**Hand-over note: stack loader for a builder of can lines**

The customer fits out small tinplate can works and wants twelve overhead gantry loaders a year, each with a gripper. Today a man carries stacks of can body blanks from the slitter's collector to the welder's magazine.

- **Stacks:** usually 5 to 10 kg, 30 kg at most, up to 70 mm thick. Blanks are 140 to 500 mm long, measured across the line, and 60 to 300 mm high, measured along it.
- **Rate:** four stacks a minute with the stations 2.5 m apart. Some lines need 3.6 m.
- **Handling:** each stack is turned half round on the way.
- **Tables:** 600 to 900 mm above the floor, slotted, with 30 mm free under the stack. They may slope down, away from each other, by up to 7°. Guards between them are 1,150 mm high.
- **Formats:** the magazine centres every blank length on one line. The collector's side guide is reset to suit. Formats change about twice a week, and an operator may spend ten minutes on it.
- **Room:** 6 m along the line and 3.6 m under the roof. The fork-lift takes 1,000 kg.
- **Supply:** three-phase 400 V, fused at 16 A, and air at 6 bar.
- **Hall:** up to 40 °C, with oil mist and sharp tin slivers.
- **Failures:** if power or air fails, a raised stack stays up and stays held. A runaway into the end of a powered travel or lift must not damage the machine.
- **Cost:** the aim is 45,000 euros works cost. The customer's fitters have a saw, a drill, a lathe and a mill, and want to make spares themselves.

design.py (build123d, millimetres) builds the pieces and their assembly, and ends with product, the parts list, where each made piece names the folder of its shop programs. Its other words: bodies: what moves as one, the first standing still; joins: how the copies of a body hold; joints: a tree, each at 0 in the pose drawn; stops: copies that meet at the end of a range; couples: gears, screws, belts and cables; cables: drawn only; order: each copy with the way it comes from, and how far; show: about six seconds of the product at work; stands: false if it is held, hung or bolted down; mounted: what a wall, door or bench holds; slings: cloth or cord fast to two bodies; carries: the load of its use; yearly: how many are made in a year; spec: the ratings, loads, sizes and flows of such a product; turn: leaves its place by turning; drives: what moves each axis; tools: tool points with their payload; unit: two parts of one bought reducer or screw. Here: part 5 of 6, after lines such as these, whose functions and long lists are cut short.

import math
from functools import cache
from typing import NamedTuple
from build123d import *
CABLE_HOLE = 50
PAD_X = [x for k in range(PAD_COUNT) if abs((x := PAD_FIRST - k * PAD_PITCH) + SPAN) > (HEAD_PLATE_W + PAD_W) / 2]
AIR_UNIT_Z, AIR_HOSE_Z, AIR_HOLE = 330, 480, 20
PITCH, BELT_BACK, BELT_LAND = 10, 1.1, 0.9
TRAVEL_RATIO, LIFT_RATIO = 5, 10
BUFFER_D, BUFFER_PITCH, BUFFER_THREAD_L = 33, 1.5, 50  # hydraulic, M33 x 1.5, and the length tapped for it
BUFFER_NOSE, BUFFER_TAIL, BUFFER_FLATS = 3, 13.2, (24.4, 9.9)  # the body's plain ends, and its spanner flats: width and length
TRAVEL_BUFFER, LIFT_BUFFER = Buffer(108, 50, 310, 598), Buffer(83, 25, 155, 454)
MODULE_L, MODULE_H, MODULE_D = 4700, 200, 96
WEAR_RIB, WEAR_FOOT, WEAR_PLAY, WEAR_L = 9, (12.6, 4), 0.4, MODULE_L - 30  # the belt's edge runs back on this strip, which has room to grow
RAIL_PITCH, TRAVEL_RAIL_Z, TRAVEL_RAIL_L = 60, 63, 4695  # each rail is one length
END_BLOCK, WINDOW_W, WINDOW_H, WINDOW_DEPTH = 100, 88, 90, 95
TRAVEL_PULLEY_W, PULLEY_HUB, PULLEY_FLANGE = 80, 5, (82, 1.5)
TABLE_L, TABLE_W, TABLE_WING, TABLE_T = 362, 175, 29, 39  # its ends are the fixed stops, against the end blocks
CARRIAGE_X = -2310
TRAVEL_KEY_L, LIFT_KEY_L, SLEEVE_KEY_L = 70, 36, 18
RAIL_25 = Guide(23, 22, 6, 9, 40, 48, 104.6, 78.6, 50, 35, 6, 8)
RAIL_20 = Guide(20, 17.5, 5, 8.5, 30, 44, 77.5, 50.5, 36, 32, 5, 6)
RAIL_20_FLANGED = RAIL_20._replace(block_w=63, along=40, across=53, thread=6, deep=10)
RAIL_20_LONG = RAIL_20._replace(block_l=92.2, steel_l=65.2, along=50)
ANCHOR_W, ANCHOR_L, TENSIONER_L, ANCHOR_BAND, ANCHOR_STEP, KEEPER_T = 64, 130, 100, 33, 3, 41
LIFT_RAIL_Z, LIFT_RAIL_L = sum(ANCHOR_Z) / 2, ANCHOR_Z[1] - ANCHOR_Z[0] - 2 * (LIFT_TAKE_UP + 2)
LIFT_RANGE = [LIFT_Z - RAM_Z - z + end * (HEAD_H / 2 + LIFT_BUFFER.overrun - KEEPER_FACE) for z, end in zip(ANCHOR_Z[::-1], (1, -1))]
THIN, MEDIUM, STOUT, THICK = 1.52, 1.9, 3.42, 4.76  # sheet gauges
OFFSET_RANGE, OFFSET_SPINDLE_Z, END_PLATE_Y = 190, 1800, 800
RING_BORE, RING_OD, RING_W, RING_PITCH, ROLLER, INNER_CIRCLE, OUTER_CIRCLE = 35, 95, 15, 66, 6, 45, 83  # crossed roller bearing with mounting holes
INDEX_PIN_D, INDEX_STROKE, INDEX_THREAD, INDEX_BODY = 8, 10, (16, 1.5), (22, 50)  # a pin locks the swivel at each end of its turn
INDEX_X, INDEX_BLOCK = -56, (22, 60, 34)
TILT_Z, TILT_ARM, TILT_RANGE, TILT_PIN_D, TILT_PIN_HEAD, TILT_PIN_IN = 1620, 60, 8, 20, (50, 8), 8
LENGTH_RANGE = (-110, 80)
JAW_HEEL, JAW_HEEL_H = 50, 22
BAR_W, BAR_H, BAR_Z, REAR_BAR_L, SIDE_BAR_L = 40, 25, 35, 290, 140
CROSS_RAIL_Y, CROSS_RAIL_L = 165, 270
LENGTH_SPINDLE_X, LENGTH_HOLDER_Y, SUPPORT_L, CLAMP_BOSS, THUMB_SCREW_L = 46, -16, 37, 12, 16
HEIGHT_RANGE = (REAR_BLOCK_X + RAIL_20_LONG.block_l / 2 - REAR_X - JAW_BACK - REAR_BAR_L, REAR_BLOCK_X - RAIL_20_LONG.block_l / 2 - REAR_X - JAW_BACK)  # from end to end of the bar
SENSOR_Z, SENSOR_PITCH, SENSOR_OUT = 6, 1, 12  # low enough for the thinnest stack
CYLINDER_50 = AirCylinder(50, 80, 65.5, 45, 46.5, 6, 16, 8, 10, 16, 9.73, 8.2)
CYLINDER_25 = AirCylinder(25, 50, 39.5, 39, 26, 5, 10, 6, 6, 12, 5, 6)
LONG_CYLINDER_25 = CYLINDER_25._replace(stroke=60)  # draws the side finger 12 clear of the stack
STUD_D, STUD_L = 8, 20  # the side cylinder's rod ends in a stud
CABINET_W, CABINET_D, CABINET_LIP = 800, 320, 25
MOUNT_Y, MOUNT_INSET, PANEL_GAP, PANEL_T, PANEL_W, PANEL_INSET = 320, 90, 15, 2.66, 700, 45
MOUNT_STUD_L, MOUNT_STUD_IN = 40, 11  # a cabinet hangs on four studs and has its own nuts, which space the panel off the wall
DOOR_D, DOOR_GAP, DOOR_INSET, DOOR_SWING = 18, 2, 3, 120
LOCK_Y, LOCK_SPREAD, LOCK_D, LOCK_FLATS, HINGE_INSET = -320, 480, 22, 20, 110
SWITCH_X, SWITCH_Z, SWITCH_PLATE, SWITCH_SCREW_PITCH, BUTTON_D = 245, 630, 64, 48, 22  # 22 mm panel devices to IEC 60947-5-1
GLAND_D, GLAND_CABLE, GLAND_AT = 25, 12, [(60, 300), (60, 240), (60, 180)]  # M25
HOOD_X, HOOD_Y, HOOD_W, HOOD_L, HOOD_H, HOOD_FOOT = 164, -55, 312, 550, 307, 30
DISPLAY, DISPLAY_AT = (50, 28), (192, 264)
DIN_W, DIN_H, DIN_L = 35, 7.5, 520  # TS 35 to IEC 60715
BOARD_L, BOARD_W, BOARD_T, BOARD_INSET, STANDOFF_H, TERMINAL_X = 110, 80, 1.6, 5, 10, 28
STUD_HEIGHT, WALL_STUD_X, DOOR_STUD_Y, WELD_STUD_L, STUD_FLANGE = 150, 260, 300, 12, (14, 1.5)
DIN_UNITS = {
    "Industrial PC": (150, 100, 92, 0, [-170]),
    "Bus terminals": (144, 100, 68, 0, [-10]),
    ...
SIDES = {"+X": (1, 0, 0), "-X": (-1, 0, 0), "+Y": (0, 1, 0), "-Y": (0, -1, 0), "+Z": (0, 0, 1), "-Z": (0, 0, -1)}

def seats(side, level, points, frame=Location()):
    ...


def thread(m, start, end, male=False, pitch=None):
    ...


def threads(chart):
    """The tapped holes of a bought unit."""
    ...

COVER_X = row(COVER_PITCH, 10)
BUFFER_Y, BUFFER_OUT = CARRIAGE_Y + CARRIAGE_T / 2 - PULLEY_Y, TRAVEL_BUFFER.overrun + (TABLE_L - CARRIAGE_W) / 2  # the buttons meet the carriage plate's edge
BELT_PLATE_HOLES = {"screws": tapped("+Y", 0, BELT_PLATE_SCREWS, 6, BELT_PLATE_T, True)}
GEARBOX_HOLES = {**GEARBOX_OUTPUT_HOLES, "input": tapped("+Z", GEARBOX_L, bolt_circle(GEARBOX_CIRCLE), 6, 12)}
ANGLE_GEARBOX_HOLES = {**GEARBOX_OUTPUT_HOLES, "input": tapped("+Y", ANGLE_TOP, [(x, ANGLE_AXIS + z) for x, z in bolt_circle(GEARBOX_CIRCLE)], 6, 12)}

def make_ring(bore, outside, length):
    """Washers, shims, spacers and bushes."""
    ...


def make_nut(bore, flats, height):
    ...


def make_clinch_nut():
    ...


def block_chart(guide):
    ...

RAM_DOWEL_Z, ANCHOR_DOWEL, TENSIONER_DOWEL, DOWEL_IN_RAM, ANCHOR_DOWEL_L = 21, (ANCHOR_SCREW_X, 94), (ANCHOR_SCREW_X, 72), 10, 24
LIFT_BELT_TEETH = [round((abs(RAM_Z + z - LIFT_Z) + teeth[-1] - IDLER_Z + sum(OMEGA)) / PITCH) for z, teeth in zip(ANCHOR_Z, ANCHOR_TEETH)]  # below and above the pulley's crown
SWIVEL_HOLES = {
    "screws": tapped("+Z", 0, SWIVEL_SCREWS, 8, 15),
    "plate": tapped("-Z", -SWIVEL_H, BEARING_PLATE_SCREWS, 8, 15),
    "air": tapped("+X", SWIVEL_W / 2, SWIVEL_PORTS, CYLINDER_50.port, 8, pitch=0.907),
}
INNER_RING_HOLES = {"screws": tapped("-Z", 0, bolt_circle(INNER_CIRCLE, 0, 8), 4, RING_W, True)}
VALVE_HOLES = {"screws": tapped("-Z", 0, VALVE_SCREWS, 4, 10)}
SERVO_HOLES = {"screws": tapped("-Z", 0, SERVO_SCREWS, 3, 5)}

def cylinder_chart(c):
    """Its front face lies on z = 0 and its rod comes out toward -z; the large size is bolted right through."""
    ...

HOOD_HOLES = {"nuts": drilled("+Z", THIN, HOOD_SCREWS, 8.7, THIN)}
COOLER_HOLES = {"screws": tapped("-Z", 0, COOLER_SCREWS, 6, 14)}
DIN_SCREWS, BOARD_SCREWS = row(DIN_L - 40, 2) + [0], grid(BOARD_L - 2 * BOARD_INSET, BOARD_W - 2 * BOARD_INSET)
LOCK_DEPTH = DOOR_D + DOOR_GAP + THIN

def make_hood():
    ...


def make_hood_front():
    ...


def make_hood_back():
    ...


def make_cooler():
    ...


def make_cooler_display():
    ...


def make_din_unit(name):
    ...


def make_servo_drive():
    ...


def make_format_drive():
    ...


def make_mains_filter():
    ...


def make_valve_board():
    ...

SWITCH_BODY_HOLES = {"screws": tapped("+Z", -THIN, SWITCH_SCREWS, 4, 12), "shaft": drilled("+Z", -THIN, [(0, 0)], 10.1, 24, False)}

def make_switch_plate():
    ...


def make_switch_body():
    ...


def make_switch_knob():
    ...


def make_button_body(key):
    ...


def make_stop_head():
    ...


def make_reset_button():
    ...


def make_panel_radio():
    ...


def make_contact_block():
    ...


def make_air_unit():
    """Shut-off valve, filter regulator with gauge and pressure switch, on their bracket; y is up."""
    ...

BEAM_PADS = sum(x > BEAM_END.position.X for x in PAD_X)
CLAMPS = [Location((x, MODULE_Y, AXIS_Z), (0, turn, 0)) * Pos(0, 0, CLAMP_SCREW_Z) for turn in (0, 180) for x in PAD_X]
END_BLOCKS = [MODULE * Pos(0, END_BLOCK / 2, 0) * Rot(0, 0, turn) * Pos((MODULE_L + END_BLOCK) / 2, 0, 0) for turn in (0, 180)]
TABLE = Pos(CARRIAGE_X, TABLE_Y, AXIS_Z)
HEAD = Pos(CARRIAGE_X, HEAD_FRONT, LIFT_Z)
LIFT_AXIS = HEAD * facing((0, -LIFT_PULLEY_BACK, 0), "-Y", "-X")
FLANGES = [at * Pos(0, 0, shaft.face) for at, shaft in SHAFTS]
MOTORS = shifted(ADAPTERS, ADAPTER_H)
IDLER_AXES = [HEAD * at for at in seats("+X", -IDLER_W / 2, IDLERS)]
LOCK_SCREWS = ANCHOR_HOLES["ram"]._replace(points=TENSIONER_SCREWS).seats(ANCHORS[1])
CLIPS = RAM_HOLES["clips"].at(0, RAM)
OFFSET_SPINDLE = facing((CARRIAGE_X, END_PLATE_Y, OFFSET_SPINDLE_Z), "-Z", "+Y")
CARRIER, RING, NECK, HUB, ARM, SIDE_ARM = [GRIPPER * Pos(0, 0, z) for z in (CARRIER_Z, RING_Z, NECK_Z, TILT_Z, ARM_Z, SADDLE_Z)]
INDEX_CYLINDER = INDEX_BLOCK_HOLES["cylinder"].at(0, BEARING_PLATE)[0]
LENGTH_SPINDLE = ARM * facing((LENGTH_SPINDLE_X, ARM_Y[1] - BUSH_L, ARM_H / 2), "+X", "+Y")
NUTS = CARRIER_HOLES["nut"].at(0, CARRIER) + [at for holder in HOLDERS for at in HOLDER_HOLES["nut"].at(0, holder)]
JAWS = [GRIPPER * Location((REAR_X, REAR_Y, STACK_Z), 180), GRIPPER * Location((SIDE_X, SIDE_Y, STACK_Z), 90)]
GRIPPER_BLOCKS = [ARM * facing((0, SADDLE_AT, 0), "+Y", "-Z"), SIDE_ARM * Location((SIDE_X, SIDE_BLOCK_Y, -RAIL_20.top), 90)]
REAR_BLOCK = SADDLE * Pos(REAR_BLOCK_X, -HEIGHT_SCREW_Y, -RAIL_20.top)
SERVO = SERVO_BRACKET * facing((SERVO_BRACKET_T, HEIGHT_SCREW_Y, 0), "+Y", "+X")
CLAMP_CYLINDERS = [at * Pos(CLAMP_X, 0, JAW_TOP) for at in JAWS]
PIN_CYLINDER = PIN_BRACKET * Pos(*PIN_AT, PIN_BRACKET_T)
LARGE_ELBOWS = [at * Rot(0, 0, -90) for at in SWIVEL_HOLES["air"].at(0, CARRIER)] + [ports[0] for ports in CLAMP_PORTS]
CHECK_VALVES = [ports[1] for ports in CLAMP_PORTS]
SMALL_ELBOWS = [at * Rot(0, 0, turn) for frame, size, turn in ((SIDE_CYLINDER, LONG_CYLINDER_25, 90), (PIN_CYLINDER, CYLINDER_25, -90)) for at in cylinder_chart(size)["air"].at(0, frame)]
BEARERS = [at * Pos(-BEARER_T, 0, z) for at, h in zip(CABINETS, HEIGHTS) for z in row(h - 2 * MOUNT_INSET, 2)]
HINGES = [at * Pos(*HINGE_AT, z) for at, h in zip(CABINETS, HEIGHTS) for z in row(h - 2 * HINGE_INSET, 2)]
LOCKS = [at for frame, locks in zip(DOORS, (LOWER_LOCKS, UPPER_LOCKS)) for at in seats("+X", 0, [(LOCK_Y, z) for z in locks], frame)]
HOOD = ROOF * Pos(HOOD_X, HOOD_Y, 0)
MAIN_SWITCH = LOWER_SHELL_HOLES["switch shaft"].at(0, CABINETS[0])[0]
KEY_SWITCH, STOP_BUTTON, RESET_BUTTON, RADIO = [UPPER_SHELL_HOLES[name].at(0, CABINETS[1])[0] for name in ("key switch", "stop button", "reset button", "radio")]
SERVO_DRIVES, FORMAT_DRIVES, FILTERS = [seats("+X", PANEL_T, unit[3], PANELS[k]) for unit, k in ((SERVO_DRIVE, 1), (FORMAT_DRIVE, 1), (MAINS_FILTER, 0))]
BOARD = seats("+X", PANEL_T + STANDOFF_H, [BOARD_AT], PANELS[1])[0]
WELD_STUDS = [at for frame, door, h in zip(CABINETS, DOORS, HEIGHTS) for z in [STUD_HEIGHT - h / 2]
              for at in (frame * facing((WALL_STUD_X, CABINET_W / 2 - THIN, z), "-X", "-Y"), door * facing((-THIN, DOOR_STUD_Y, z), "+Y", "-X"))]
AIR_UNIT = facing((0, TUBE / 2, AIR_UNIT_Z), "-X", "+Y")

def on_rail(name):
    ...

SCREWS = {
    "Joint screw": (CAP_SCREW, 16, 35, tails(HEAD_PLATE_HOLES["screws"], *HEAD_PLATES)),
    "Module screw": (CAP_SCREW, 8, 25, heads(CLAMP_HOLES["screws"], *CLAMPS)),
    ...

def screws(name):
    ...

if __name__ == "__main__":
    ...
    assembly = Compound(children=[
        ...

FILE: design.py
        *[at * make_din_unit("Earth terminals") for at in on_rail("Earth terminals")],  # Earth terminals
        *[at * make_servo_drive() for at in SERVO_DRIVES],  # Servo drive
        FORMAT_DRIVES[0] * make_format_drive(),  # Format drive-1
        FILTERS[0] * make_mains_filter(),  # Mains filter-1
        BOARD * make_valve_board(),  # Valve board-1
        *[BOARD * Pos(x, y, -STANDOFF_H) * make_ring(3.2, 6, STANDOFF_H) for x, y in BOARD_SCREWS],  # Board spacer
        MAIN_SWITCH * make_switch_plate(),  # Main switch plate-1
        MAIN_SWITCH * make_switch_body(),  # Main switch-1
        MAIN_SWITCH * make_switch_knob(),  # Main switch knob-1
        KEY_SWITCH * make_button_body(True),  # Key switch-1
        STOP_BUTTON * make_button_body(False),  # Stop button-1
        STOP_BUTTON * make_stop_head(),  # Stop button head-1
        KEY_SWITCH * make_contact_block(),  # Key switch contacts-1
        STOP_BUTTON * make_contact_block(),  # Stop button contacts-1
        RESET_BUTTON * make_reset_button(),  # Reset button-1
        RESET_BUTTON * make_contact_block(),  # Reset button contacts-1
        RADIO * make_panel_radio(),  # Panel radio-1
        RADIO * Pos(0, 0, -THIN - 5) * make_nut(BUTTON_D, 27, 5),  # Panel radio nut-1
        HOOD * make_hood(),  # Hood-1
        HOOD * Pos(HOOD_W / 2, 0, 0) * make_hood_front(),  # Hood front-1
        HOOD * Pos(THIN - HOOD_W / 2, 0, 0) * make_hood_back(),  # Hood back-1
        *[at * make_clinch_nut() for at in HOOD_HOLES["nuts"].at(0, HOOD)],  # Clinch nut
        HOOD * make_cooler(),  # Cooler-1
        seats("+X", HOOD_W / 2, [DISPLAY_AT], HOOD)[0] * make_cooler_display(),  # Cooler display-1
        AIR_UNIT * make_air_unit(),  # Air service unit-1
        *screws("Joint screw"),  # Joint screw
        *screws("Module screw"),  # Module screw
        *screws("Travel rail screw"),  # Travel rail screw
        *screws("Wear strip screw with thread lock"),  # Wear strip screw with thread lock
        *screws("Cover screw"),  # Cover screw
        *screws("End block screw"),  # End block screw
        *screws("Travel tension screw with thread lock"),  # Travel tension screw with thread lock
        *screws("Table screw"),  # Table screw
        *screws("Belt plate screw"),  # Belt plate screw
        *screws("Flange screw"),  # Flange screw
        *screws("Gearbox screw"),  # Gearbox screw
        *screws("Adapter screw"),  # Adapter screw
        *screws("Motor screw"),  # Motor screw
        *screws("Carriage screw"),  # Carriage screw
        *screws("Head screw"),  # Head screw
        *screws("Lift block screw"),  # Lift block screw
        *screws("Lift rail screw"),  # Lift rail screw
        *screws("Anchor screw"),  # Anchor screw
        *screws("Keeper screw with thread lock"),  # Keeper screw with thread lock
        *screws("Lift tension screw with thread lock"),  # Lift tension screw with thread lock
        *screws("Ram screw with thread lock"),  # Ram screw with thread lock
        *screws("Bracket screw"),  # Bracket screw
        *screws("Clip screw"),  # Clip screw
        *screws("Shelf screw"),  # Shelf screw
        *screws("Upright screw with thread lock"),  # Upright screw with thread lock
        *screws("Mast screw"),  # Mast screw
        *screws("Hanger screw with thread lock"),  # Hanger screw with thread lock
        *screws("Chain foot screw"),  # Chain foot screw
        *screws("Chain screw"),  # Chain screw
        *screws("Tower screw"),  # Tower screw
        *screws("Valve screw with thread lock"),  # Valve screw with thread lock
        *screws("End plate screw with thread lock"),  # End plate screw with thread lock
        *screws("Carrier bolt"),  # Carrier bolt
        *screws("Swivel screw"),  # Swivel screw
        *screws("Bearing plate screw"),  # Bearing plate screw
        *screws("Index block screw"),  # Index block screw
        *screws("Outer ring screw"),  # Outer ring screw
        *screws("Inner ring screw"),  # Inner ring screw
        *screws("Neck screw"),  # Neck screw
        *screws("Tilt pin screw"),  # Tilt pin screw
        *screws("Tilt bolt"),  # Tilt bolt
        *screws("Arm screw"),  # Arm screw
        *screws("Support screw"),  # Support screw
        *screws("Cross rail screw"),  # Cross rail screw
        *screws("Rear rail screw"),  # Rear rail screw
        *screws("Side rail screw"),  # Side rail screw
        *screws("Saddle screw"),  # Saddle screw
        *screws("Holder screw"),  # Holder screw
        *screws("Side block screw"),  # Side block screw
        *screws("Side cylinder screw"),  # Side cylinder screw
        *screws("Bus box screw"),  # Bus box screw
        *screws("Bar screw"),  # Bar screw
        *screws("Clamp cylinder screw"),  # Clamp cylinder screw
        *screws("Pad screw with thread lock"),  # Pad screw with thread lock
        *screws("Finger screw with thread lock"),  # Finger screw with thread lock
        *screws("Servo bracket screw"),  # Servo bracket screw
        *screws("Servo screw"),  # Servo screw
        *screws("Pin bracket screw"),  # Pin bracket screw
        *screws("Pin cylinder screw"),  # Pin cylinder screw
        *screws("Set screw with thread lock"),  # Set screw with thread lock
        *screws("Roof screw"),  # Roof screw
        *screws("Panel screw"),  # Panel screw
        *screws("Earth stud"),  # Earth stud
        *screws("Board screw"),  # Board screw
        *screws("Air unit screw"),  # Air unit screw
        *screws("Switch screw"),  # Switch screw
    ])


# ================================================================ product
GREY, BRIGHT, BLACK = "#a9aaac paint", "aluminium", "#1d1d1f anodised aluminium"  # the frame is RAL 9006
STEEL, SHEET, GALVANISED, ALLOY, EXTRUDED = "mild steel S235", "steel DC01", "galvanised steel DX51D", "aluminium 6061-T6", "aluminium 6063-T6"
MADE = [
    (STEEL, GREY, "Foot plate, Gusset, Drive column, End column, Head plate, Cabinet bearer, Beam, Beam pad, Module pad, Beam cap, Beam extension"),
    (SHEET, GREY, "Lower shell, Upper shell, Cabinet floor, Cabinet deck, Cabinet roof, Lower door, Upper door, Hood, Hood front, Hood back"),
    (SHEET, "#d2d3d3 paint", "Chain shelf, Entry shelf"),
    (STEEL, "#d2d3d3 paint", "Chain mast, Chain hanger"),
    (ALLOY, BRIGHT, "Slotted bracket"),
    (STEEL, "#2a2a2c paint", "Ram cap"),
    (STEEL, "zinc steel", "Chain upright"),
    (GALVANISED, "zinc steel", "Lower panel, Upper panel"),
    (EXTRUDED, BRIGHT, "Travel profile, Cover strip, Ram"),
    (ALLOY, BRIGHT, "Module clamp, End block, Tension block, Gearbox flange, Motor adapter, Table, Carriage plate, Lift head, Idler, Bracket end plate, Swivel carrier, Bearing plate, Neck, Tilt hub"),
    (ALLOY, BRIGHT, "Cross arm, Spindle support, Locking support, Saddle, Nut holder, Rear bar, Side bar, Servo bracket, Pin bracket, Pin guide, Handwheel"),
    (ALLOY, BRIGHT, "Belt tensioner, Tensioner keeper, Index block"),
    (ALLOY, BLACK, "Belt anchor, Belt keeper, Side arm, Clamp body, Clamp pad"),
    ("steel C45", "steel", "Travel shaft, Return axle, Lift shaft, Swivel hub"),
    ("alloy steel 42CrMo4", "blackened steel", "Rear finger, Side finger"),
    ("stainless steel 303", "stainless steel", "Tilt pin, Stop pin"),
    ("FR4", "green", "Valve board"),
]


def bought(name, material, finish, grams, *tapped_holes, **more):
    return {"bought": name, "material": material, "finish": finish, "grams": grams, **({"threads": sum(tapped_holes, [])} if tapped_holes else {}), **more}


def stud(d, length, pitch=None, start=0):
    return [thread(d, (0, 0, start), (0, 0, start - length), True, pitch)]


def socket(d, length, pitch=None, start=0):
    return [thread(d, (0, 0, start), (0, 0, start + length), False, pitch)]


def rail(guide, length):
    size = 25 if guide is RAIL_25 else 20
    return bought(f"profile rail {size}, {length} long", "bearing steel", "ground steel", round(length * (3.2 if size == 25 else 2.2)))


def runner(guide, kind, grams):
    return bought(f"ball runner block {kind}, with wipers", "bearing steel", "ground steel", grams, threads(block_chart(guide)))


LIFT_MOTOR = "AC servomotor 400 V 1.5 kW, 5 N m, 15 N m peak, 3000 rpm, multi-turn absolute encoder, 24 V spring brake 9 N m"
TRAVEL_MOTOR = LIFT_MOTOR + ", plugs turned"
TRAVEL_GEARBOX, LIFT_GEARBOX = f"planetary gearbox size 90, ratio {TRAVEL_RATIO}, 82 N m", f"right-angle planetary gearbox size 90, ratio {LIFT_RATIO}, 70 N m"
OFFSET_SCREW, LENGTH_SCREW = [f"lead screw Tr12x3 with machined ends, {what}, and bronze nut" for what in ("one journal", "two journals")]
HEIGHT_SERVO = "servomotor 24 V 60 W size 40, 0.19 N m, 0.57 N m peak, with absolute encoder, lead screw Tr12x3 and bronze nut"
SWIVEL = "rotary air cylinder with rack pistons and keyed shaft, 180 degrees, 22 N m at 6 bar, with two hydraulic shock absorbers of 20 J and piston sensors"
INDEX_CYLINDER_NAME = f"index pin cylinder M16 x 1.5, bore 16, hardened pin {INDEX_PIN_D}, stroke {INDEX_STROKE}, spring extended, with piston sensor"
SWIVEL_BEARING = f"bolted crossed roller bearing {RING_BORE} x {RING_OD} x {RING_W}, static 22.3 kN"
CLAMP_CYLINDER, SIDE_CYLINDER_NAME, PIN_CYLINDER_NAME = [
    f"compact air cylinder {c.bore} x {c.stroke}, {end}, with two piston sensors" for c, end in ((CYLINDER_50, "inside thread M10"), (LONG_CYLINDER_25, "outside thread M8"), (CYLINDER_25, "inside thread M6"))
]
TOWER_NAME, HINGE, LOCK = "signal tower 24 V 6 W, four clear LED lamps, on a pole", "weld-on lift-off hinge 12 x 60 with 120 degree stop", "quarter-turn cabinet lock, double bit"
LIFT_BELT = f"timing belt AT10, 32 wide, {(sum(LIFT_BELT_TEETH) + 1) * PITCH} long, open, polyurethane with fine steel cords"
SWITCH, KEY, BUTTON = "main switch 3-pole 32 A 400 V, lockable, red on yellow", "panel key switch 22 mm, 24 V 6 A, key out", "emergency stop button 22 mm, two contacts 24 V 6 A, twist release"
RESET, RADIO_NAME = "lit push button 22 mm, blue, 24 V 6 A", "bolt-on radio base for the wireless touch panel, M22, 24 V 2 W"
BOUGHT = {
    "Joint dowel": {"bought": "ISO2338 12x32"},
    "Carriage dowel": {"bought": "ISO2338 8x20"},
    "Anchor dowel": {"bought": f"ISO2338 8x{ANCHOR_DOWEL_L}"},
    "Cabinet stud": {"bought": f"ROD M10x{MOUNT_STUD_L}"},
    "Panel nut": {"bought": "ISO4032 M10"},
    "Washer": {"bought": "ISO7089 M10"},
    "Tensioner washer": {"bought": "ISO7089 M6"},
    "Cover washer": bought("thick washer DIN 7349, 4.3 x 12 x 1.6", "mild steel", "zinc steel", 1.2),
    "Nylon nut": {"bought": "ISO7040 M6"},
    "Earth nut": {"bought": "ISO4032 M6"},
    "Sensor nut": {"bought": "ISO4035 M8x1"},
    "Weld stud": bought(f"earthing weld stud M6 x {WELD_STUD_L} with contact flange 14, steel 4.8, copper plated", "mild steel", "copper", 4.1, stud(6, WELD_STUD_L - 2, start=WELD_STUD_L)),
    "Thumb screw": bought(f"knurled thumb screw M5 x {THUMB_SCREW_L}, with collar, head 20 x 11.5", "brass", "nickel", 17, stud(5, THUMB_SCREW_L)),
    "Axle spacer": bought("spacer ring 25 x 32 x 5", "mild steel", "steel", 12),
    "Lock nut": {"bought": "ISO4035 M8"},
    "Clinch nut": {"bought": "CLINCH M6"},
    "Bearing inner ring": {"bought": "BEARING 6005"},
    "Bearing outer ring": {"bought": "BEARING 6005"},
    "Idler inner ring": {"bought": "BEARING 6001"},
    "Idler outer ring": {"bought": "BEARING 6001"},
    "Circlip": bought("circlip for bores DIN 472 47 x 1.75", "spring steel", "blackened steel", 7, flexible=True),
    "Idler shim": bought("support washer 12 x 17 x 2", "spring steel", "steel", 2),
    "Idler axle": bought("shoulder screw 12 x 60, M10, ISO 7379, 12.9", "alloy steel 12.9", "blackened steel", 75, stud(10, 13, start=-3)),
    **{f"{which} pulley key": bought(f"parallel key DIN6885 A 8 x 7 x {length}, steel C45", "steel C45", "steel", round(0.42 * length)) for which, length in (("Travel", TRAVEL_KEY_L), ("Lift", LIFT_KEY_L))},
    "Shaft coupling": bought("backlash-free jaw coupling 55 x 50, 75 N m, 150 N m peak, two clamp hubs bored 22 with keyway", "aluminium", "aluminium", 260),
    "Wear strip": bought(f"T-profile wear strip 12.6 x 11.4, {WEAR_L} long, PE-UHMW", "HDPE", "#3f7d4c plastic", 510),
    "Head cap": bought("push-in cover cap 58 for a 36 mm hole, NBR", "rubber", "#b4b5b7 rubber", 18),
    "Sleeve key": bought("parallel key DIN6885 A 6 x 6 x 18, steel C45", "steel C45", "steel", 5),
    "Spindle bush": bought("sintered bronze bush 8 x 12 x 16", "sintered bronze", "bronze", 7),
    "Guide bush": bought("sintered bronze bush 3/8 x 5/8 x 1/2 inch", "sintered bronze", "bronze", 11),
    "Cabinet nut": bought("high hexagon nut DIN 6330 M10, 15 high", "mild steel", "zinc steel", 18, socket(10, PANEL_GAP)),
    "Board spacer": bought("spacer sleeve 3.2 x 6 x 10", "brass", "nickel", 2),
    "Travel rail": rail(RAIL_25, TRAVEL_RAIL_L),
    "Lift rail": rail(RAIL_20, LIFT_RAIL_L),
    "Cross rail": rail(RAIL_20, CROSS_RAIL_L),
    "Rear rail": rail(RAIL_20, REAR_BAR_L),
    "Side rail": rail(RAIL_20, SIDE_BAR_L),
    "Travel block": runner(RAIL_25, "25, long, 32.7 kN", 690),
    "Lift block": runner(RAIL_20_FLANGED, "20, flanged, 17.8 kN", 400),
    "Gripper block": runner(RAIL_20, "20, standard, 17.8 kN", 300),
    "Rear block": runner(RAIL_20_LONG, "20, long, 21.2 kN", 390),
    **{name: bought(f"industrial shock absorber M{BUFFER_D} x {BUFFER_PITCH}, stroke {size.stroke}, {size.joules} J, with thread lock", "steel", "blackened steel", size.grams,
                    stud(BUFFER_D, size.body - BUFFER_NOSE - BUFFER_TAIL, BUFFER_PITCH, -BUFFER_NOSE))
       for name, size in (("Travel buffer", TRAVEL_BUFFER), ("Lift buffer", LIFT_BUFFER))},
    "Travel belt": bought("timing belt AT10, 75 wide, 9820 long, open, polyurethane with steel cords", "TPU", "#d8d8d2 plastic", 4300, flexible=True),
    **{name: bought(LIFT_BELT, "TPU", "#d8d8d2 plastic", grams, flexible=True) for name, grams in (("Lift belt loop", 46), ("Lower belt run", 37), ("Upper belt run", 197))},
    "Travel pulley": bought("timing pulley AT10, 24 teeth, 80 wide, two flanges, shrink bore 25 with keyway", "aluminium", "aluminium", 810),
    "Return pulley": bought("toothed idler pulley AT10, 24 teeth, 80 wide, two flanges, with two bearing seats 47 P7", "aluminium", "aluminium", 580),
    "Lift pulley": bought("timing pulley AT10, 20 teeth, 32 wide, shrink bore 25 with keyway", "steel C45", "steel", 590),
    "Belt plate": bought("clamp plate for timing belt AT10, 75 wide", "aluminium", "aluminium", 240, threads(BELT_PLATE_HOLES)),
    "Travel motor": bought(TRAVEL_MOTOR, "aluminium", "#3d3e42 paint", 5300),
    "Travel rotor": bought(TRAVEL_MOTOR, "steel", "steel", 1600),
    "Travel motor plugs": bought(TRAVEL_MOTOR, "zinc alloy", "nickel", 300),
    "Lift motor": bought(LIFT_MOTOR, "aluminium", "#3d3e42 paint", 5300),
    "Lift rotor": bought(LIFT_MOTOR, "steel", "steel", 1600),
    "Lift motor plugs": bought(LIFT_MOTOR, "zinc alloy", "nickel", 300),
    "Travel gearbox": bought(TRAVEL_GEARBOX, "steel", "#4b5aa6 paint", 2000, threads(GEARBOX_HOLES)),
    "Travel gearbox output": bought(TRAVEL_GEARBOX, "steel", "steel", 600),
    "Travel gearbox input": bought(TRAVEL_GEARBOX, "steel", "steel", 500),
    "Lift gearbox": bought(LIFT_GEARBOX, "steel", "#4b5aa6 paint", 3700, threads(ANGLE_GEARBOX_HOLES)),
    "Lift gearbox output": bought(LIFT_GEARBOX, "steel", "steel", 600),
    "Lift gearbox input": bought(LIFT_GEARBOX, "steel", "steel", 700),
    "Travel chain": bought("energy chain 80 x 32, R110, with end brackets", "PA6-GF30", "#202022 plastic", 3100),
    "Lift chain": bought("energy chain 70 x 32, R95, with end brackets", "PA6-GF30", "#202022 plastic", 1000),
    "Conduit clip": bought("nylon P-clip 25 mm, M5, black", "pa6", "black plastic", 3),
    "Tower pole": bought(TOWER_NAME, "aluminium", "aluminium", 420),
    "Tower lamps": bought(TOWER_NAME, "PC", "#eeeeee plastic", 330),
    "Swivel valve": bought("valve block 24 V: one 5/3 solenoid valve 2 x 1 W with double check valve, one 3/2 solenoid valve 1 W", "pa6", "#2a2a2c plastic", 280, threads(VALVE_HOLES)),
    "Index cylinder": bought(INDEX_CYLINDER_NAME, "stainless steel", "stainless steel", 120, stud(INDEX_THREAD[0], INDEX_BLOCK[0], INDEX_THREAD[1])),
    "Index pin": bought(INDEX_CYLINDER_NAME, "bearing steel", "ground steel", 30),
    "Swivel": bought(SWIVEL, "aluminium", "#bdb7ab paint", 2950, threads(SWIVEL_HOLES)),
    "Swivel shaft": bought(SWIVEL, "steel", "steel", 800),
    "Swivel bearing outer ring": bought(SWIVEL_BEARING, "bearing steel", "ground steel", 371),
    "Swivel bearing inner ring": bought(SWIVEL_BEARING, "bearing steel", "ground steel", 249, threads(INNER_RING_HOLES)),
    "Offset spindle": bought(OFFSET_SCREW, "steel C45", "steel", 210),
    "Offset nut": bought(OFFSET_SCREW, "bronze", "bronze", 40),
    "Length spindle": bought(LENGTH_SCREW, "steel C45", "steel", 240),
    "Length nut": bought(LENGTH_SCREW, "bronze", "bronze", 40),
    "Height servo": bought(HEIGHT_SERVO, "aluminium", "#77787b paint", 380, threads(SERVO_HOLES)),
    "Height screw": bought(HEIGHT_SERVO, "steel C45", "steel", 370),
    "Height nut": bought(HEIGHT_SERVO, "bronze", "bronze", 40),
    "Bus box": bought("fieldbus valve terminal 24 V, 10 inputs, with four 5/3 solenoid valves 2 x 1 W with double check valves, and conduit fitting", "pa6", "#2a2a2c plastic", 560),
    "Clamp cylinder": bought(CLAMP_CYLINDER, "aluminium", "aluminium", 900, threads(cylinder_chart(CYLINDER_50))),
    "Clamp rod": bought(CLAMP_CYLINDER, "stainless steel", "stainless steel", 175, socket(CYLINDER_50.rod_thread, CYLINDER_50.rod_deep, start=-CYLINDER_50.shoulder)),
    "Side cylinder": bought(SIDE_CYLINDER_NAME, "aluminium", "aluminium", 265, threads(cylinder_chart(LONG_CYLINDER_25))),
    "Side rod": bought(SIDE_CYLINDER_NAME, "stainless steel", "stainless steel", 64, stud(STUD_D, STUD_L, start=-CYLINDER_25.shoulder)),
    "Pin cylinder": bought(PIN_CYLINDER_NAME, "aluminium", "aluminium", 240, threads(cylinder_chart(CYLINDER_25))),
    "Pin rod": bought(PIN_CYLINDER_NAME, "stainless steel", "stainless steel", 48, socket(6, CYLINDER_25.rod_deep, start=-CYLINDER_25.shoulder)),
    "Pad facing": bought("self-adhesive rubber washer 24 x 38 x 2", "rubber", "black rubber", 2),
    "Large elbow": bought("push-in elbow G1/8 with throttle, 6 mm tube", "brass", "nickel", 18, stud(CYLINDER_50.port, 0.6 * CYLINDER_50.port, 0.907)),
    "Check valve": bought("pilot-operated check valve G1/8 with throttle, 6 mm tube", "brass", "nickel", 36, stud(CYLINDER_50.port, 0.6 * CYLINDER_50.port, 0.907)),
    "Small elbow": bought("push-in elbow M5 with throttle, 4 mm tube", "brass", "nickel", 6, stud(5, 3)),
    "Stack sensor": bought("inductive sensor M8 x 1, 24 V, PNP, with plug", "stainless steel", "nickel", 26, stud(8, SENSOR_OUT + JAW_HEEL - 0.5, SENSOR_PITCH, SENSOR_OUT)),
    "Lower seal": bought("foam door gasket 14 x 10, 766 x 746", "foam", "#303030 rubber", 65),
    "Upper seal": bought("foam door gasket 14 x 10, 766 x 911", "foam", "#303030 rubber", 72),
    "Hinge pin": bought(HINGE, STEEL, GREY, 70),
    "Hinge knuckle": bought(HINGE, STEEL, GREY, 28),
    "Lock housing": bought(LOCK, "zinc alloy", "#1d1d1f paint", 45, stud(LOCK_D, LOCK_DEPTH - 2, 1.5, -1)),
    "Lock ring": bought(LOCK, "zinc alloy", "zinc steel", 9, socket(LOCK_D, 5, 1.5)),
    "Lock insert": bought(LOCK, "zinc alloy", "#55565a paint", 25),
    "Lock tongue": bought(LOCK, "mild steel", "zinc steel", 40),
    "Cable bush": bought("snap-in cable bush for a 50 mm hole, 22 long", "pa6", "black plastic", 12),
    **{name: bought(f"rubber grommet for a {hole} mm hole in an 8 mm wall", "rubber", "black rubber", hole // 10) for name, hole in (("Grommet", CABLE_HOLE), ("Hose grommet", AIR_HOLE))},
    "Cable gland": bought("cable gland M25 x 1.5, cable 9 to 17 mm, nylon", "pa6", "light grey plastic", 19, stud(GLAND_D, 9, 1.5)),
    "Gland nut": bought("locknut M25 x 1.5, nylon", "pa6", "light grey plastic", 3, socket(GLAND_D, 6, 1.5)),
    "Earth lock washer": bought("serrated lock washer DIN 6798 A 6.4", "spring steel", "zinc steel", 0.35),
    "Earth lug": bought("crimp ring lug M6 for 6 mm2", "copper", "tin", 3),
    "DIN rail": bought(f"DIN rail TS 35 x 7.5, {DIN_L} long", "mild steel", "zinc steel", 180),
    "Industrial PC": bought("industrial PC for logic and motion, 24 V 25 W, DIN rail clip", "aluminium", "light grey plastic", 1100),
    "Bus terminals": bought("fieldbus coupler with 24 V input and output terminals, DIN rail clip", "pa6", "light grey plastic", 700),
    "Safety relay": bought("two-channel safety relay 24 V 3 W, instant and delayed contacts 6 A, monitored reset and feedback loop, DIN rail clip", "pa6", "yellow plastic", 320),
    "Circuit breaker": bought("circuit breaker 3-pole 16 A 400 V, DIN rail clip", "pa6", "white plastic", 360),
    "Contactor": bought("contactor 3-pole 18 A 400 V, coil 24 V 4 W, DIN rail clip", "pa6", "grey plastic", 420),
    "Power supply": bought("power supply 400 V to 24 V 20 A 480 W, DIN rail clip", "aluminium", "aluminium", 1500),
    "Mains inlet": bought("mains inlet connector 400 V 32 A, 3 poles and earth, keyed, DIN rail clip", "pa6", "grey plastic", 180),
    "Terminal row": bought("row of fuse terminals 24 V with 4 A fuses and one of 12.5 A, DIN rail clip", "pa6", "grey plastic", 420),
    "Earth terminals": bought("row of earth terminals 6 mm2, DIN rail clip", "pa6", "#9cb030 plastic", 260),
    "Servo drive": bought("servo drive 400 V 6 A, 18 A peak, with quick stop, safe torque off, monitored brake output with varistor, braking resistor and fan", "aluminium", "#44464a plastic", 3800),
    "Format drive": bought("servo drive 24 V 5 A, 10 A peak, with safe torque off", "aluminium", "#44464a plastic", 700),
    "Mains filter": bought("mains filter 3-phase 400 V 16 A", "aluminium", "aluminium", 1400),
    "Main switch": bought(SWITCH, "pa6", "black plastic", 170, threads(SWITCH_BODY_HOLES)),
    "Main switch plate": bought(SWITCH, "abs", "#e0a030 plastic", 20),
    "Main switch knob": bought(SWITCH, "pa6", "#c8301e plastic", 25),
    "Key switch": bought(KEY, "zinc alloy", "#4a4a4c plastic", 36, stud(BUTTON_D, 15, 1.5, -1)),
    "Stop button": bought(BUTTON, "pa6", "yellow plastic", 18, stud(BUTTON_D, 15, 1.5, -1)),
    "Stop button head": bought(BUTTON, "pa6", "red plastic", 14),
    "Reset button": bought(RESET, "pa6", "#2f5fb0 plastic", 20, stud(BUTTON_D, 15, 1.5, -1)),
    "Panel radio": bought(RADIO_NAME, "PC", "light grey plastic", 80, stud(BUTTON_D, 15, 1.5, -1)),
    "Panel radio nut": bought(RADIO_NAME, "pa6", "black plastic", 2, socket(BUTTON_D, 5, 1.5)),
    **{f"{name} contacts": bought(unit, "pa6", "grey plastic", 32, socket(BUTTON_D, 14, 1.5, -THIN - 14)) for name, unit in (("Key switch", KEY), ("Stop button", BUTTON), ("Reset button", RESET))},
    "Cooler": bought("roof-mounted cabinet cooler 400 V 300 W with thermostat and fans", "mild steel", "#2c2c2e paint", 24000, threads(COOLER_HOLES)),
    "Cooler display": bought("clip-in temperature display 24 V 1 W", "abs", "black plastic", 25),
    "Air service unit": bought("air service unit G1/4, 6 bar: 24 V shut-off valve, filter regulator, gauge and pressure switch", "aluminium", "#77787b paint", 900),
}


def named(names):
    return names.split(", ")


def some(name, *numbers):
    return [f"{name}-{n}" for n in numbers]


def first(count, *names):
    return [f"{name}-{n + 1}" for name in names for n in range(count)]


def ones(names, number=1):
    return [f"{name}-{number}" for name in named(names)]


def every(names):
    return [copy for name in named(names) for copy in first(len(SCREWS[name][3]), name)]


def share(names, k, parts=2):
    """The k-th of equal shares of these screws."""
    return [copy for name in named(names) for size in [len(SCREWS[name][3]) // parts] for copy in every(name)[k * size:(k + 1) * size]]


def point(at, x=0, y=0, z=0):
    return [round(v, 3) for v in (at * Pos(x, y, z)).position]


def way(at, x=0, y=0, z=1):
    return [round(v, 3) + 0 for v in (at * Pos(x, y, z)).position - at.position]


def shaft_copies(k):
    return some("Bearing inner ring", 2 * k - 1, 2 * k) + ones("Sleeve key, Shaft coupling", k)


def jaw_copies(k):
    return [*ones("Clamp body, Clamp cylinder, Check valve, Stack sensor, Sensor nut", k), f"Large elbow-{k + 2}", *share("Bar screw, Clamp cylinder screw, Finger screw with thread lock", k - 1)]


def door_earth(k):
    return ones("Weld stud, Earth nut", 2 * k) + ones("Earth lock washer, Earth lug", 2 * k + 2)


LOCKS_OF = {"lower door": (1, 2), "upper door": (3,)}
BODIES = {
    "frame": [],
    "travel pulley": ones("Travel pulley, Travel pulley key, Travel shaft, Travel gearbox output") + shaft_copies(1),
    "return pulley": ["Return pulley-1", *some("Bearing outer ring", 5, 6)],
    "travel rotor": ones("Travel rotor, Travel gearbox input"),
    "carriage": ones("Table, Carriage plate, Lift head, Head cap, Lift gearbox, Lift motor, Lift motor plugs, Chain upright, Chain mast, Lift chain, Lift belt loop") + ones("Gearbox flange, Motor adapter", 2)
    + first(4, "Travel block", "Carriage dowel", "Idler inner ring", "Idler shim") + first(2, "Belt plate", "Lift block", "Idler axle") + some("Bearing outer ring", 3, 4) + first(4, "Chain screw") + first(8, "Nylon nut")
    + every("Table screw, Belt plate screw, Carriage screw, Head screw, Lift block screw, Upright screw with thread lock, Mast screw") + share("Flange screw, Gearbox screw, Adapter screw, Motor screw", 1),
    "lift pulley": ones("Lift pulley, Lift pulley key, Lift shaft, Lift gearbox output") + shaft_copies(2),
    "lift rotor": ones("Lift rotor, Lift gearbox input"),
    "lower idler": ["Idler-1", *some("Idler outer ring", 1, 2)],
    "upper idler": ["Idler-2", *some("Idler outer ring", 3, 4)],
    "ram": ones("Ram, Lift rail, Lower belt run, Upper belt run, Belt anchor, Belt tensioner, Belt keeper, Tensioner keeper, Ram cap, Chain hanger, Slotted bracket, Swivel valve, Bracket end plate, Spindle bush")
    + first(2, "Lift buffer") + first(3, "Anchor dowel") + first(len(LOCK_SCREWS), "Tensioner washer") + first(len(CLIPS), "Conduit clip") + some("Chain screw", 5, 6) + some("Nylon nut", 9, 10)
    + every("Lift rail screw, Anchor screw, Keeper screw with thread lock, Lift tension screw with thread lock, Ram screw with thread lock, Bracket screw, Clip screw, Hanger screw with thread lock, Valve screw with thread lock, End plate screw with thread lock"),
    "offset spindle": ones("Offset spindle, Handwheel, Set screw with thread lock"),
    "carrier": ones("Swivel carrier, Offset nut, Swivel, Bearing plate, Swivel bearing outer ring, Index block, Index cylinder") + first(4, "Washer") + first(2, "Large elbow")
    + every("Carrier bolt, Swivel screw, Bearing plate screw, Outer ring screw, Index block screw"),
    "index pin": ["Index pin-1"],
    "neck": ones("Swivel shaft, Swivel bearing inner ring, Swivel hub, Neck, Tilt pin") + ["Washer-5"] + every("Inner ring screw, Neck screw, Tilt pin screw, Tilt bolt"),
    "gripper": ones("Tilt hub, Cross arm, Cross rail, Side arm, Bus box, Side cylinder, Pin bracket, Pin cylinder, Pin guide, Guide bush, Spindle support, Locking support, Thumb screw") + some("Spindle bush", 2, 3) + ["Gripper block-2"] + first(4, "Small elbow")
    + every("Arm screw, Support screw, Cross rail screw, Side block screw, Side cylinder screw, Bus box screw, Pin bracket screw, Pin cylinder screw"),
    "length spindle": ["Length spindle-1", *ones("Handwheel, Set screw with thread lock", 2)],
    "saddle": ones("Saddle, Length nut, Height nut, Gripper block, Rear block") + first(2, "Nut holder") + every("Saddle screw, Holder screw"),
    "rear jaw": ones("Rear bar, Rear rail, Rear finger, Servo bracket, Height servo") + jaw_copies(1) + every("Rear rail screw, Servo bracket screw, Servo screw"),
    "height screw": ["Height screw-1"],
    "rear pad": ones("Clamp rod, Clamp pad, Pad facing, Pad screw with thread lock"),
    "side jaw": ones("Side bar, Side rail, Side finger, Side rod, Lock nut") + jaw_copies(2) + every("Side rail screw"),
    "side pad": ones("Clamp rod, Clamp pad, Pad facing, Pad screw with thread lock", 2),
    "stop pin": ones("Pin rod, Stop pin"),
    "lower door": ones("Lower door, Lower seal") + first(2, "Hinge knuckle", "Lock housing", "Lock ring") + door_earth(1),
    "upper door": ones("Upper door, Upper seal") + some("Hinge knuckle", 3, 4) + ones("Lock housing, Lock ring", 3) + door_earth(2),
    **{f"lock {k}": ones("Lock insert, Lock tongue", k) for k in (1, 2, 3)},
    "main switch": ["Main switch knob-1"],
    "stop button": ["Stop button head-1"],
}


def joint(name, kind, on, moves, at, axis, span=None, **more):
    return {"name": name, "type": kind, "on": on, "moves": moves, "at": point(at), "axis": list(SIDES[axis]) if isinstance(axis, str) else axis, **({"range": list(span)} if span else {}), **more}


def spinner(name, on, at, **more):
    return joint(name, "hinge", on, name, at, way(at), **more)


TRAVEL_RANGE = (TRAVEL_BUFFER.overrun + TABLE_L / 2 - MODULE_L - CARRIAGE_X, -TRAVEL_BUFFER.overrun - TABLE_L / 2 - CARRIAGE_X)

JOINTS = [
    joint("travel", "slide", "frame", "carriage", TABLE, "+X", TRAVEL_RANGE),
    joint("lift", "slide", "carriage", "ram", HEAD, "+Z", LIFT_RANGE),
    joint("offset", "slide", "ram", "carrier", NUTS[0], "+Y", (0, OFFSET_RANGE), holds_by=["Offset nut-1", "Offset spindle-1"]),  # the four carrier bolts are eased to set it, and then clamp it
    joint("turn", "hinge", "carrier", "neck", NECK, "+Z", (0, 180)),
    joint("index pin", "slide", "carrier", "index pin", INDEX_CYLINDER, "+X", (0, INDEX_STROKE)),
    joint("tilt", "hinge", "neck", "gripper", HUB, "-Y", (0, TILT_RANGE), holds_by=["Washer-5", "Tilt hub-1"]),  # the tilt bolt is eased to set it
    joint("length", "slide", "gripper", "saddle", GRIPPER_BLOCKS[0], "+Y", LENGTH_RANGE, holds_by=["Length nut-1", "Length spindle-1"]),
    joint("height", "slide", "saddle", "rear jaw", REAR_BLOCK, "+X", HEIGHT_RANGE),
    joint("side", "slide", "gripper", "side jaw", GRIPPER_BLOCKS[1], "+Y", (-LONG_CYLINDER_25.stroke, 0)),
    joint("rear clamp", "slide", "rear jaw", "rear pad", CLAMP_CYLINDERS[0], "-Z", (0, CYLINDER_50.stroke)),
    joint("side clamp", "slide", "side jaw", "side pad", CLAMP_CYLINDERS[1], "-Z", (0, CYLINDER_50.stroke)),
    joint("stop pin", "slide", "gripper", "stop pin", PIN_CYLINDER, "-Z", (0, CYLINDER_25.stroke)),
    spinner("travel pulley", "frame", END_BLOCKS[0]),
    spinner("return pulley", "frame", END_BLOCKS[1]),
    spinner("travel rotor", "frame", MOTORS[0]),
    spinner("lift pulley", "carriage", LIFT_AXIS),
    spinner("lift rotor", "carriage", MOTORS[1]),
    spinner("lower idler", "carriage", IDLER_AXES[0]),
    spinner("upper idler", "carriage", IDLER_AXES[1]),
    spinner("offset spindle", "ram", OFFSET_SPINDLE),
    spinner("length spindle", "gripper", LENGTH_SPINDLE, holds_by=ones("Thumb screw, Length spindle")),  # the thumb screw is eased to set it
    spinner("height screw", "rear jaw", SERVO),
    *[joint(door, "hinge", "frame", door, HINGES[2 * k], "+Z", (0, DOOR_SWING), lifts_off=True, after={f"lock {n}": 90 for n in locks}) for k, (door, locks) in enumerate(LOCKS_OF.items())],
    *[joint(f"lock {n}", "hinge", door, f"lock {n}", LOCKS[n - 1], "+X" if n != 1 else "-X", (0, 90), holds_by=ones("Lock insert, Lock housing", n)) for door, locks in LOCKS_OF.items() for n in locks],
    joint("main switch", "hinge", "frame", "main switch", MAIN_SWITCH, "+Y", (0, 90), holds_by=ones("Main switch knob, Main switch")),
    joint("stop button", "slide", "frame", "stop button", STOP_BUTTON, "-Y", (0, 5), holds_by=ones("Stop button head, Stop button")),
]
JOINS = [
    # MIG fillet welds on the frame; TIG stitches, laid inside or dressed flush, on the sheet metal
    *[[a, b, "weld"] for k, tube in ((1, "Drive column-1"), (2, "End column-1")) for a, b in ((f"Foot plate-{k}", tube), (f"Gusset-{k}", tube), (f"Gusset-{k}", f"Foot plate-{k}"), (f"Head plate-{k}", tube))],
    *[[copy, "Drive column-1", "weld"] for copy in first(len(BEARERS), "Cabinet bearer")],
    *[[copy, "Beam-1", "weld"] for copy in ["Beam cap-1"] + first(2, "Beam pad") + first(BEAM_PADS, "Module pad")],
    *[[copy, "Beam extension-1", "weld"] for copy in ["Beam cap-1"] + first(len(PAD_X), "Module pad")[BEAM_PADS:]],
    *[[copy, "Lower shell-1", "weld"] for copy in ones("Cabinet floor, Cabinet deck") + some("Hinge pin", 1, 2)],
    *[[copy, "Upper shell-1", "weld"] for copy in ["Cabinet deck-2", "Cabinet roof-1"] + some("Hinge pin", 3, 4)],
    *[[f"Hinge knuckle-{k}", "Lower door-1" if k < 3 else "Upper door-1", "weld"] for k in (1, 2, 3, 4)],
    *[[copy, "Hood-1", "weld"] for copy in ones("Hood front, Hood back")],
    *[list(pair) + ["weld"] for pair in zip(first(4, "Weld stud"), ones("Lower shell, Lower door, Upper shell, Upper door"))],
    *[[f"{which} seal-1", f"{which} door-1", "glue"] for which in ("Lower", "Upper")],
    *[[f"Pad facing-{k}", f"Clamp pad-{k}", "glue"] for k in (1, 2)],
    *[[copy, "Hood-1", "press"] for copy in first(4, "Clinch nut")],
    *[[copy, "Upper shell-1", "snap"] for copy in first(2, "Cable bush")],
    *[[f"Joint dowel-{k + 1}", f"Head plate-{k // 2 + 1}", "press"] for k in range(4)],
    *[[f"Carriage dowel-{k + 1}", "Table-1" if k < 2 else "Lift head-1", "press"] for k in range(4)],
    *[[a, b, "press"] for a, b in zip(first(3, "Anchor dowel") + ["Head cap-1"], ones("Ram, Belt anchor, Belt tensioner, Lift head"))],
    *[ones(f"{which} pulley, {which} shaft") + ["press"] for which in ("Travel", "Lift")],
    *[[f"Shaft coupling-{k}", copy, "clamp"] for k, which in ((1, "Travel"), (2, "Lift")) for copy in ones(f"{which} shaft, {which} gearbox output")],
    *[[f"Bearing inner ring-{k + 1}", ones("Travel shaft, Lift shaft")[k // 2], "press"] for k in range(4)],
    *[[copy, "Return pulley-1", "press"] for copy in some("Bearing outer ring", 5, 6)],
    *[[f"Idler outer ring-{k + 1}", f"Idler-{k // 2 + 1}", "press"] for k in range(4)],
    *[[a, b, "press"] for a, b in zip(first(3, "Spindle bush") + ones("Guide bush, Offset nut, Length nut, Height nut"), ones("Bracket end plate, Spindle support, Locking support, Pin guide, Swivel carrier") + first(2, "Nut holder"))],
    *[[copy, f"DIN rail-{unit[3] + 1}", "clamp"] for name, unit in DIN_UNITS.items() for copy in first(len(unit[4]), name)],
    ["Cooler display-1", "Hood front-1", "clamp"],
]


def put(copies, side=None, travel=0):
    return {"put": copies, **({"from": list(SIDES[side]) if isinstance(side, str) else side, "travel": travel} if side else {})}


def steer(copies, *moves):
    """A step whose way out takes several straight moves."""
    return {"put": copies, "path": list(moves)}


def drive_in(copies):
    """Steps that drive these screws home, one for each direction."""
    steps = {}
    for copy in copies:
        name, number = copy.rsplit("-", 1)
        _, m, length, places = SCREWS[name]
        steps.setdefault((tuple(way(places[int(number) - 1])), length + m + 10), []).append(copy)
    return [put(group, list(side), travel) for (side, travel), group in steps.items()]


def aside(name, side, travel, *steps):
    """Builds a group on the bench, then brings it to its place."""
    return [{"group": name, "steps": list(steps)}, put([f"@{name}"], side, travel)]


def column_steps(k, tube):
    return [put([f"Foot plate-{k}"]), put([tube], "+Z", 50), put([f"Gusset-{k}"], "+Y", 150), put([f"Head plate-{k}"], "+Z", 50)]


def shaft_steps(k, at, which, opening, rise):
    """Lower bearing, the warmed pulley through the opening, then the keyed shaft with its upper bearing."""
    up, ring = way(at), lambda n: ones("Bearing inner ring, Bearing outer ring", n)
    keys = put([f"{which} pulley key-1", f"Sleeve key-{k}"], way(at, 1, 0, 0), 20)
    return [put(ring(2 * k - 1), up, 200), steer(ones(f"{which} pulley"), way(at, z=rise), [150 * v for v in opening]), *aside(f"shaft {k}", up, 200, put(ones(f"{which} shaft")), put(ring(2 * k), up, 80), keys)]


def drive_steps(k, which):
    """The coupling is clamped on the gearbox first; its other screw is reached through the flange."""
    up, down, top = way(FLANGES[k]), way(FLANGES[k], z=-1), way(MOTORS[k])
    return [
        *aside(f"{which} gearing", up, 80, put(ones(f"{which} gearbox, {which} gearbox output, {which} gearbox input")), put([f"Shaft coupling-{k + 1}"], down, 40), put([f"Gearbox flange-{k + 1}"], down, 80),
               *drive_in(share("Gearbox screw", k))),
        *drive_in(share("Flange screw", k)), put([f"Motor adapter-{k + 1}"], top, 60), *drive_in(share("Adapter screw", k)),
        put(ones(f"{which} motor, {which} rotor, {which} motor plugs"), top, 60), *drive_in(share("Motor screw", k)),
    ]


def idler_steps(k):
    rings = [ones("Idler inner ring, Idler outer ring", n) for n in (2 * k - 1, 2 * k)]
    return [*aside(f"idler {k}", "+Y", 80, put([f"Idler-{k}"]), put(rings[0], "-X", 20), put(rings[1], "+X", 20), put([f"Idler shim-{2 * k - 1}"], "-X", 10), put([f"Idler shim-{2 * k}"], "+X", 10)),
            put([f"Idler axle-{k}"], "+X", 100)]


def elbow_steps(name, places, *numbers):
    return [put([f"{name}-{n}"], way(places[n - 1]), 15) for n in numbers]


def jaw_steps(k, which):
    back = way(JAWS[k - 1], -1, 0, 0)
    return [
        put(ones(f"{which} bar")), put(ones(f"{which} rail"), "+Z", 30), *drive_in(every(f"{which} rail screw")), put([f"Clamp body-{k}"], [-v for v in back], 40), *drive_in(share("Bar screw", k - 1)),
        put(ones("Clamp cylinder, Clamp rod", k), "+Z", 60), *drive_in(share("Clamp cylinder screw", k - 1)), put([f"Clamp pad-{k}"], "-Z", 120), *drive_in([f"Pad screw with thread lock-{k}"]),
        put([f"Pad facing-{k}"], "-Z", 20), put(ones(f"{which} finger"), "-Z", 20), *drive_in(share("Finger screw with thread lock", k - 1)),
        *aside(f"sensor {k}", back, 60, put([f"Stack sensor-{k}"]), put([f"Sensor nut-{k}"], [-v for v in back], 60)), *elbow_steps("Large elbow", LARGE_ELBOWS, k + 2), *elbow_steps("Check valve", CHECK_VALVES, k),
    ]


def keeper_steps(k, keeper, outward):
    return aside(f"keeper {k}", "-Y", 40, put([keeper]), put([f"Lift buffer-{k}"], outward, ANCHOR_L + 30))


def door_steps(k, which):
    door = f"{which.lower()} door"
    pieces = lambda name: some(name, *LOCKS_OF[door])
    leaf, hang = aside(f"{which} leaf", "+Z", 40, put(ones(f"{which} door")), put(some("Hinge knuckle", 2 * k + 1, 2 * k + 2), "+Y", 20), *stud_steps(2 * k + 2), put(ones(f"{which} seal"), "-X", 30),
                       put(pieces("Lock housing"), "+X", 30), put(pieces("Lock ring"), "-X", 30), put(pieces("Lock insert"), "+X", 40))
    return [
        leaf, {**hang, "turn": {"at": point(HINGES[2 * k]), "axis": [0, 0, 1], "angle": 90}},
        {**steer(pieces("Lock tongue"), [-10, 0, 0], [0, 100, 0], [100, 0, 0]), "aside": {copy: [CABINET_D, 0, 0] for copy in BODIES[door] + pieces("Lock insert")}},
    ]


def earth_steps(k):
    return [put([f"Earth lock washer-{k}"], "+X", 20), put([f"Earth lug-{k}"], "+X", 20), *drive_in([f"Earth stud-{k}"])]


def stud_steps(k):
    return [put([copy], way(WELD_STUDS[k - 1]), 20) for copy in (f"Weld stud-{k}", f"Earth lock washer-{k + 2}", f"Earth lug-{k + 2}", f"Earth nut-{k}")]


def on_din(rail_index):
    return [put([copy], "+Y", DIN_L) for name, unit in DIN_UNITS.items() if unit[3] == rail_index for copy in first(len(unit[4]), name)]


PANEL_SCREWS, UNDER_ROOF = every("Panel screw"), ([0, 0, -2 * CABINET_LIP], [CABINET_D + 50, 0, 0])
ORDER = [
    {"group": "drive column", "steps": [*column_steps(1, "Drive column-1"), put(first(len(BEARERS), "Cabinet bearer"), "+X", 40)]},
    put(["@drive column"]),
    *aside("end column", "+Z", 100, *column_steps(2, "End column-1")),
    put(first(4, "Joint dowel"), "+Z", 40),
    *aside("beam", "+Z", 60, put(["Beam-1"]), put(["Beam cap-1"], "-X", 30), put(["Beam extension-1"], "-X", 30), put(first(2, "Beam pad"), "-Z", 40), put(first(len(PAD_X), "Module pad"), "+Y", 30),
           put(first(2, "Grommet"), "-Z", 40), put(some("Grommet", 3, 4), "+Z", 20)),
    *drive_in(every("Joint screw")),
    *aside("travel module", "+Y", 120,
           put(["Travel profile-1"]), put(["Wear strip-1"], "+X", MODULE_L), *drive_in(every("Wear strip screw with thread lock")), put(first(2, "Travel rail"), "+Y", 90), *drive_in(every("Travel rail screw")), put(first(4, "Travel block"), "+X", 2600),
           *aside("table", "+Y", 60, put(["Table-1"]), put(first(2, "Belt plate"), "-Y", 40), *drive_in(every("Belt plate screw"))), *drive_in(every("Table screw")),
           *aside("drive end", "+X", 60, put(["End block-1"]), put(["Circlip-1"], "-Z", 50), *shaft_steps(1, END_BLOCKS[0], "Travel", SIDES["-X"], 0.5), put(some("Travel buffer", 1, 2), "+X", END_BLOCK + BUFFER_OUT + 10)),
           *aside("far end", "-X", 60, put(["Tension block-1"]),
                  *aside("return pulley", "+X", 120, put(["Return pulley-1"]), put(ones("Bearing inner ring, Bearing outer ring", 5), "-Z", 20), put(ones("Bearing inner ring, Bearing outer ring", 6), "+Z", 20),
                         put(["Return axle-1"], "+Z", 130), put(["Axle spacer-1"], "-Z", 30), put(["Axle spacer-2"], "+Z", 30)),
                  *drive_in(every("Travel tension screw with thread lock")), put(some("Travel buffer", 3, 4), "-X", END_BLOCK + BUFFER_OUT + 10)),
           *drive_in(every("End block screw")), {"put": ["Travel belt-1"], "in_place": "threaded"}, put(first(2, "Cover strip"), "+Y", 30), put(first(2 * len(COVER_X), "Cover washer"), "+Y", 10), *drive_in(every("Cover screw"))),
    put(first(len(PAD_X), "Module clamp"), "+Z", 40), put(first(len(CLAMPS), "Module clamp")[len(PAD_X):], "-Z", 40), *drive_in(every("Module screw")),
    *drive_steps(0, "Travel"),
    put(some("Carriage dowel", 1, 2), "+Y", 30),
    *aside("lift head", "+Y", 40,
           put(["Lift head-1"]), *shaft_steps(2, LIFT_AXIS, "Lift", SIDES["+Y"], PULLEY_HUB / 2), put(["Head cap-1"], "+X", 20), *idler_steps(1), *idler_steps(2),
           {"put": ["Lift belt loop-1"], "in_place": "threaded"},  # while the pocket is still open
           put(first(2, "Lift block"), "+Y", 30), *drive_in(every("Lift block screw")), put(some("Carriage dowel", 3, 4), "-Y", 30), put(["Carriage plate-1"], "-Y", 30), *drive_in(every("Head screw"))),
    *drive_in(every("Carriage screw")),
    *drive_steps(1, "Lift"),
    *aside("ram", "+Z", 400, put(["Ram-1"]), put(["Lift rail-1"], "-Y", 40), *drive_in(every("Lift rail screw"))),
    put(["Anchor dowel-1"], "-Y", 30), put(["Belt anchor-1", "Belt tensioner-1"], "-Y", 40), *drive_in(share("Anchor screw", 0)), put(some("Anchor dowel", 2, 3), "-Y", 30),
    put(first(len(LOCK_SCREWS), "Tensioner washer"), "-Y", 30), *drive_in(share("Anchor screw", 1)),  # left easy, and tightened through the keeper when the belt is taut
    put(["Ram cap-1"], "+Z", 50), *drive_in(every("Ram screw with thread lock, Lift tension screw with thread lock")),
    {"put": ones("Lower belt run, Upper belt run"), "in_place": "threaded"}, *keeper_steps(1, "Belt keeper-1", "-Z"), *keeper_steps(2, "Tensioner keeper-1", "+Z"), *drive_in(every("Keeper screw with thread lock")),
    put(["Slotted bracket-1"], "-Z", 100), *drive_in(every("Bracket screw")), put(["Swivel valve-1"], "-Z", 90), *drive_in(every("Valve screw with thread lock")),
    *aside("swivel", "-Z", 90, put(["Swivel carrier-1"]), put(["Offset nut-1"], "+Y", 30), put(ones("Swivel, Swivel shaft"), "-Z", 20), *drive_in(every("Swivel screw")),
           *aside("output bearing", "-Z", 50, put(["Bearing plate-1"]), put(ones("Swivel bearing outer ring, Swivel bearing inner ring"), "-Z", 20), *drive_in(every("Outer ring screw")),
                  put(["Swivel hub-1"], "-Z", 40), *drive_in(every("Inner ring screw"))), *drive_in(every("Bearing plate screw")),
           *elbow_steps("Large elbow", LARGE_ELBOWS, 1, 2), put(["Neck-1"], "-Z", 20), *drive_in(every("Neck screw")),
           put(["Index block-1"], "-Z", 40), *drive_in(every("Index block screw")), put(ones("Index cylinder, Index pin"), "-X", 40)),
    put(some("Washer", 1, 2), "+X", 20), put(some("Washer", 3, 4), "-X", 20), *drive_in(every("Carrier bolt")),
    put(["Offset spindle-1"], "+Y", 320), *aside("end plate", "+Y", 60, put(["Bracket end plate-1"]), put(["Spindle bush-1"], "+Y", 25)), *drive_in(every("End plate screw with thread lock")),
    put(["Handwheel-1"], "+Y", 40), *drive_in(["Set screw with thread lock-1"]),
    *aside("gripper", "-Z", 200,
           put(["Cross arm-1"]), put(["Tilt hub-1"], "+Z", 20), *drive_in(share("Arm screw", 0)), put(["Cross rail-1"], "-Z", 30), *drive_in(every("Cross rail screw")),
           *aside("saddle", "+Y", 200, put(["Saddle-1"]), *aside("height holder", "-Z", 20, put(["Nut holder-2"]), put(["Height nut-1"], "+X", 30)), *drive_in(share("Holder screw", 1)),
                  put(["Rear block-1"], "-Z", 20), *drive_in(share("Saddle screw", 1)), put(["Gripper block-1"], "+Z", 20), *drive_in(share("Saddle screw", 0)),
                  *aside("length holder", "+Z", 20, put(["Nut holder-1"]), put(["Length nut-1"], "+Y", 30)), *drive_in(share("Holder screw", 0))),
           put(["Length spindle-1"], "+Y", 320),
           *aside("near support", "-Y", 20, put(["Spindle support-1"]), put(["Spindle bush-2"], "+Y", 25)), *aside("far support", "+Y", 60, put(["Locking support-1"]), put(["Spindle bush-3"], "-Y", 25)),
           *drive_in(every("Support screw")), put(["Handwheel-2"], "+Y", 40), *drive_in(["Set screw with thread lock-2"]), put(["Thumb screw-1"], "+X", 25),
           *aside("rear jaw", "-X", 260, *jaw_steps(1, "Rear")),
           *aside("height drive", "+X", 260, put(["Servo bracket-1"]), put(ones("Height servo, Height screw"), "+X", 320), *drive_in(every("Servo screw"))), *drive_in(every("Servo bracket screw")),
           *aside("side arm", "-Z", 30, put(["Side arm-1"]), put(["Gripper block-2"], "-Z", 20), *drive_in(every("Side block screw")),
                  put(ones("Side cylinder, Side rod"), "-Y", 100), *drive_in(every("Side cylinder screw")), put(["Lock nut-1"], "+Y", 30), *elbow_steps("Small elbow", SMALL_ELBOWS, 1, 2),
                  *aside("side jaw", "+Y", 160, *jaw_steps(2, "Side")), put(["Bus box-1"], "+Z", 20), *drive_in(every("Bus box screw"))),
           *drive_in(share("Arm screw", 1)),
           *aside("stop pin", "+Z", 200, put(ones("Pin cylinder, Pin rod")), put(["Stop pin-1"], "-Z", 20), put(["Pin bracket-1"], "-Z", 170), *aside("pin guide", "-Z", 160, put(["Pin guide-1"]), put(["Guide bush-1"], "-Z", 20)),
                  *drive_in(every("Pin cylinder screw")), *elbow_steps("Small elbow", SMALL_ELBOWS, 3, 4)),
           *drive_in(every("Pin bracket screw"))),
    put(["Tilt pin-1"], "+Y", 60), *drive_in(every("Tilt pin screw")), put(["Washer-5"], "+Y", 20), *drive_in(every("Tilt bolt")),
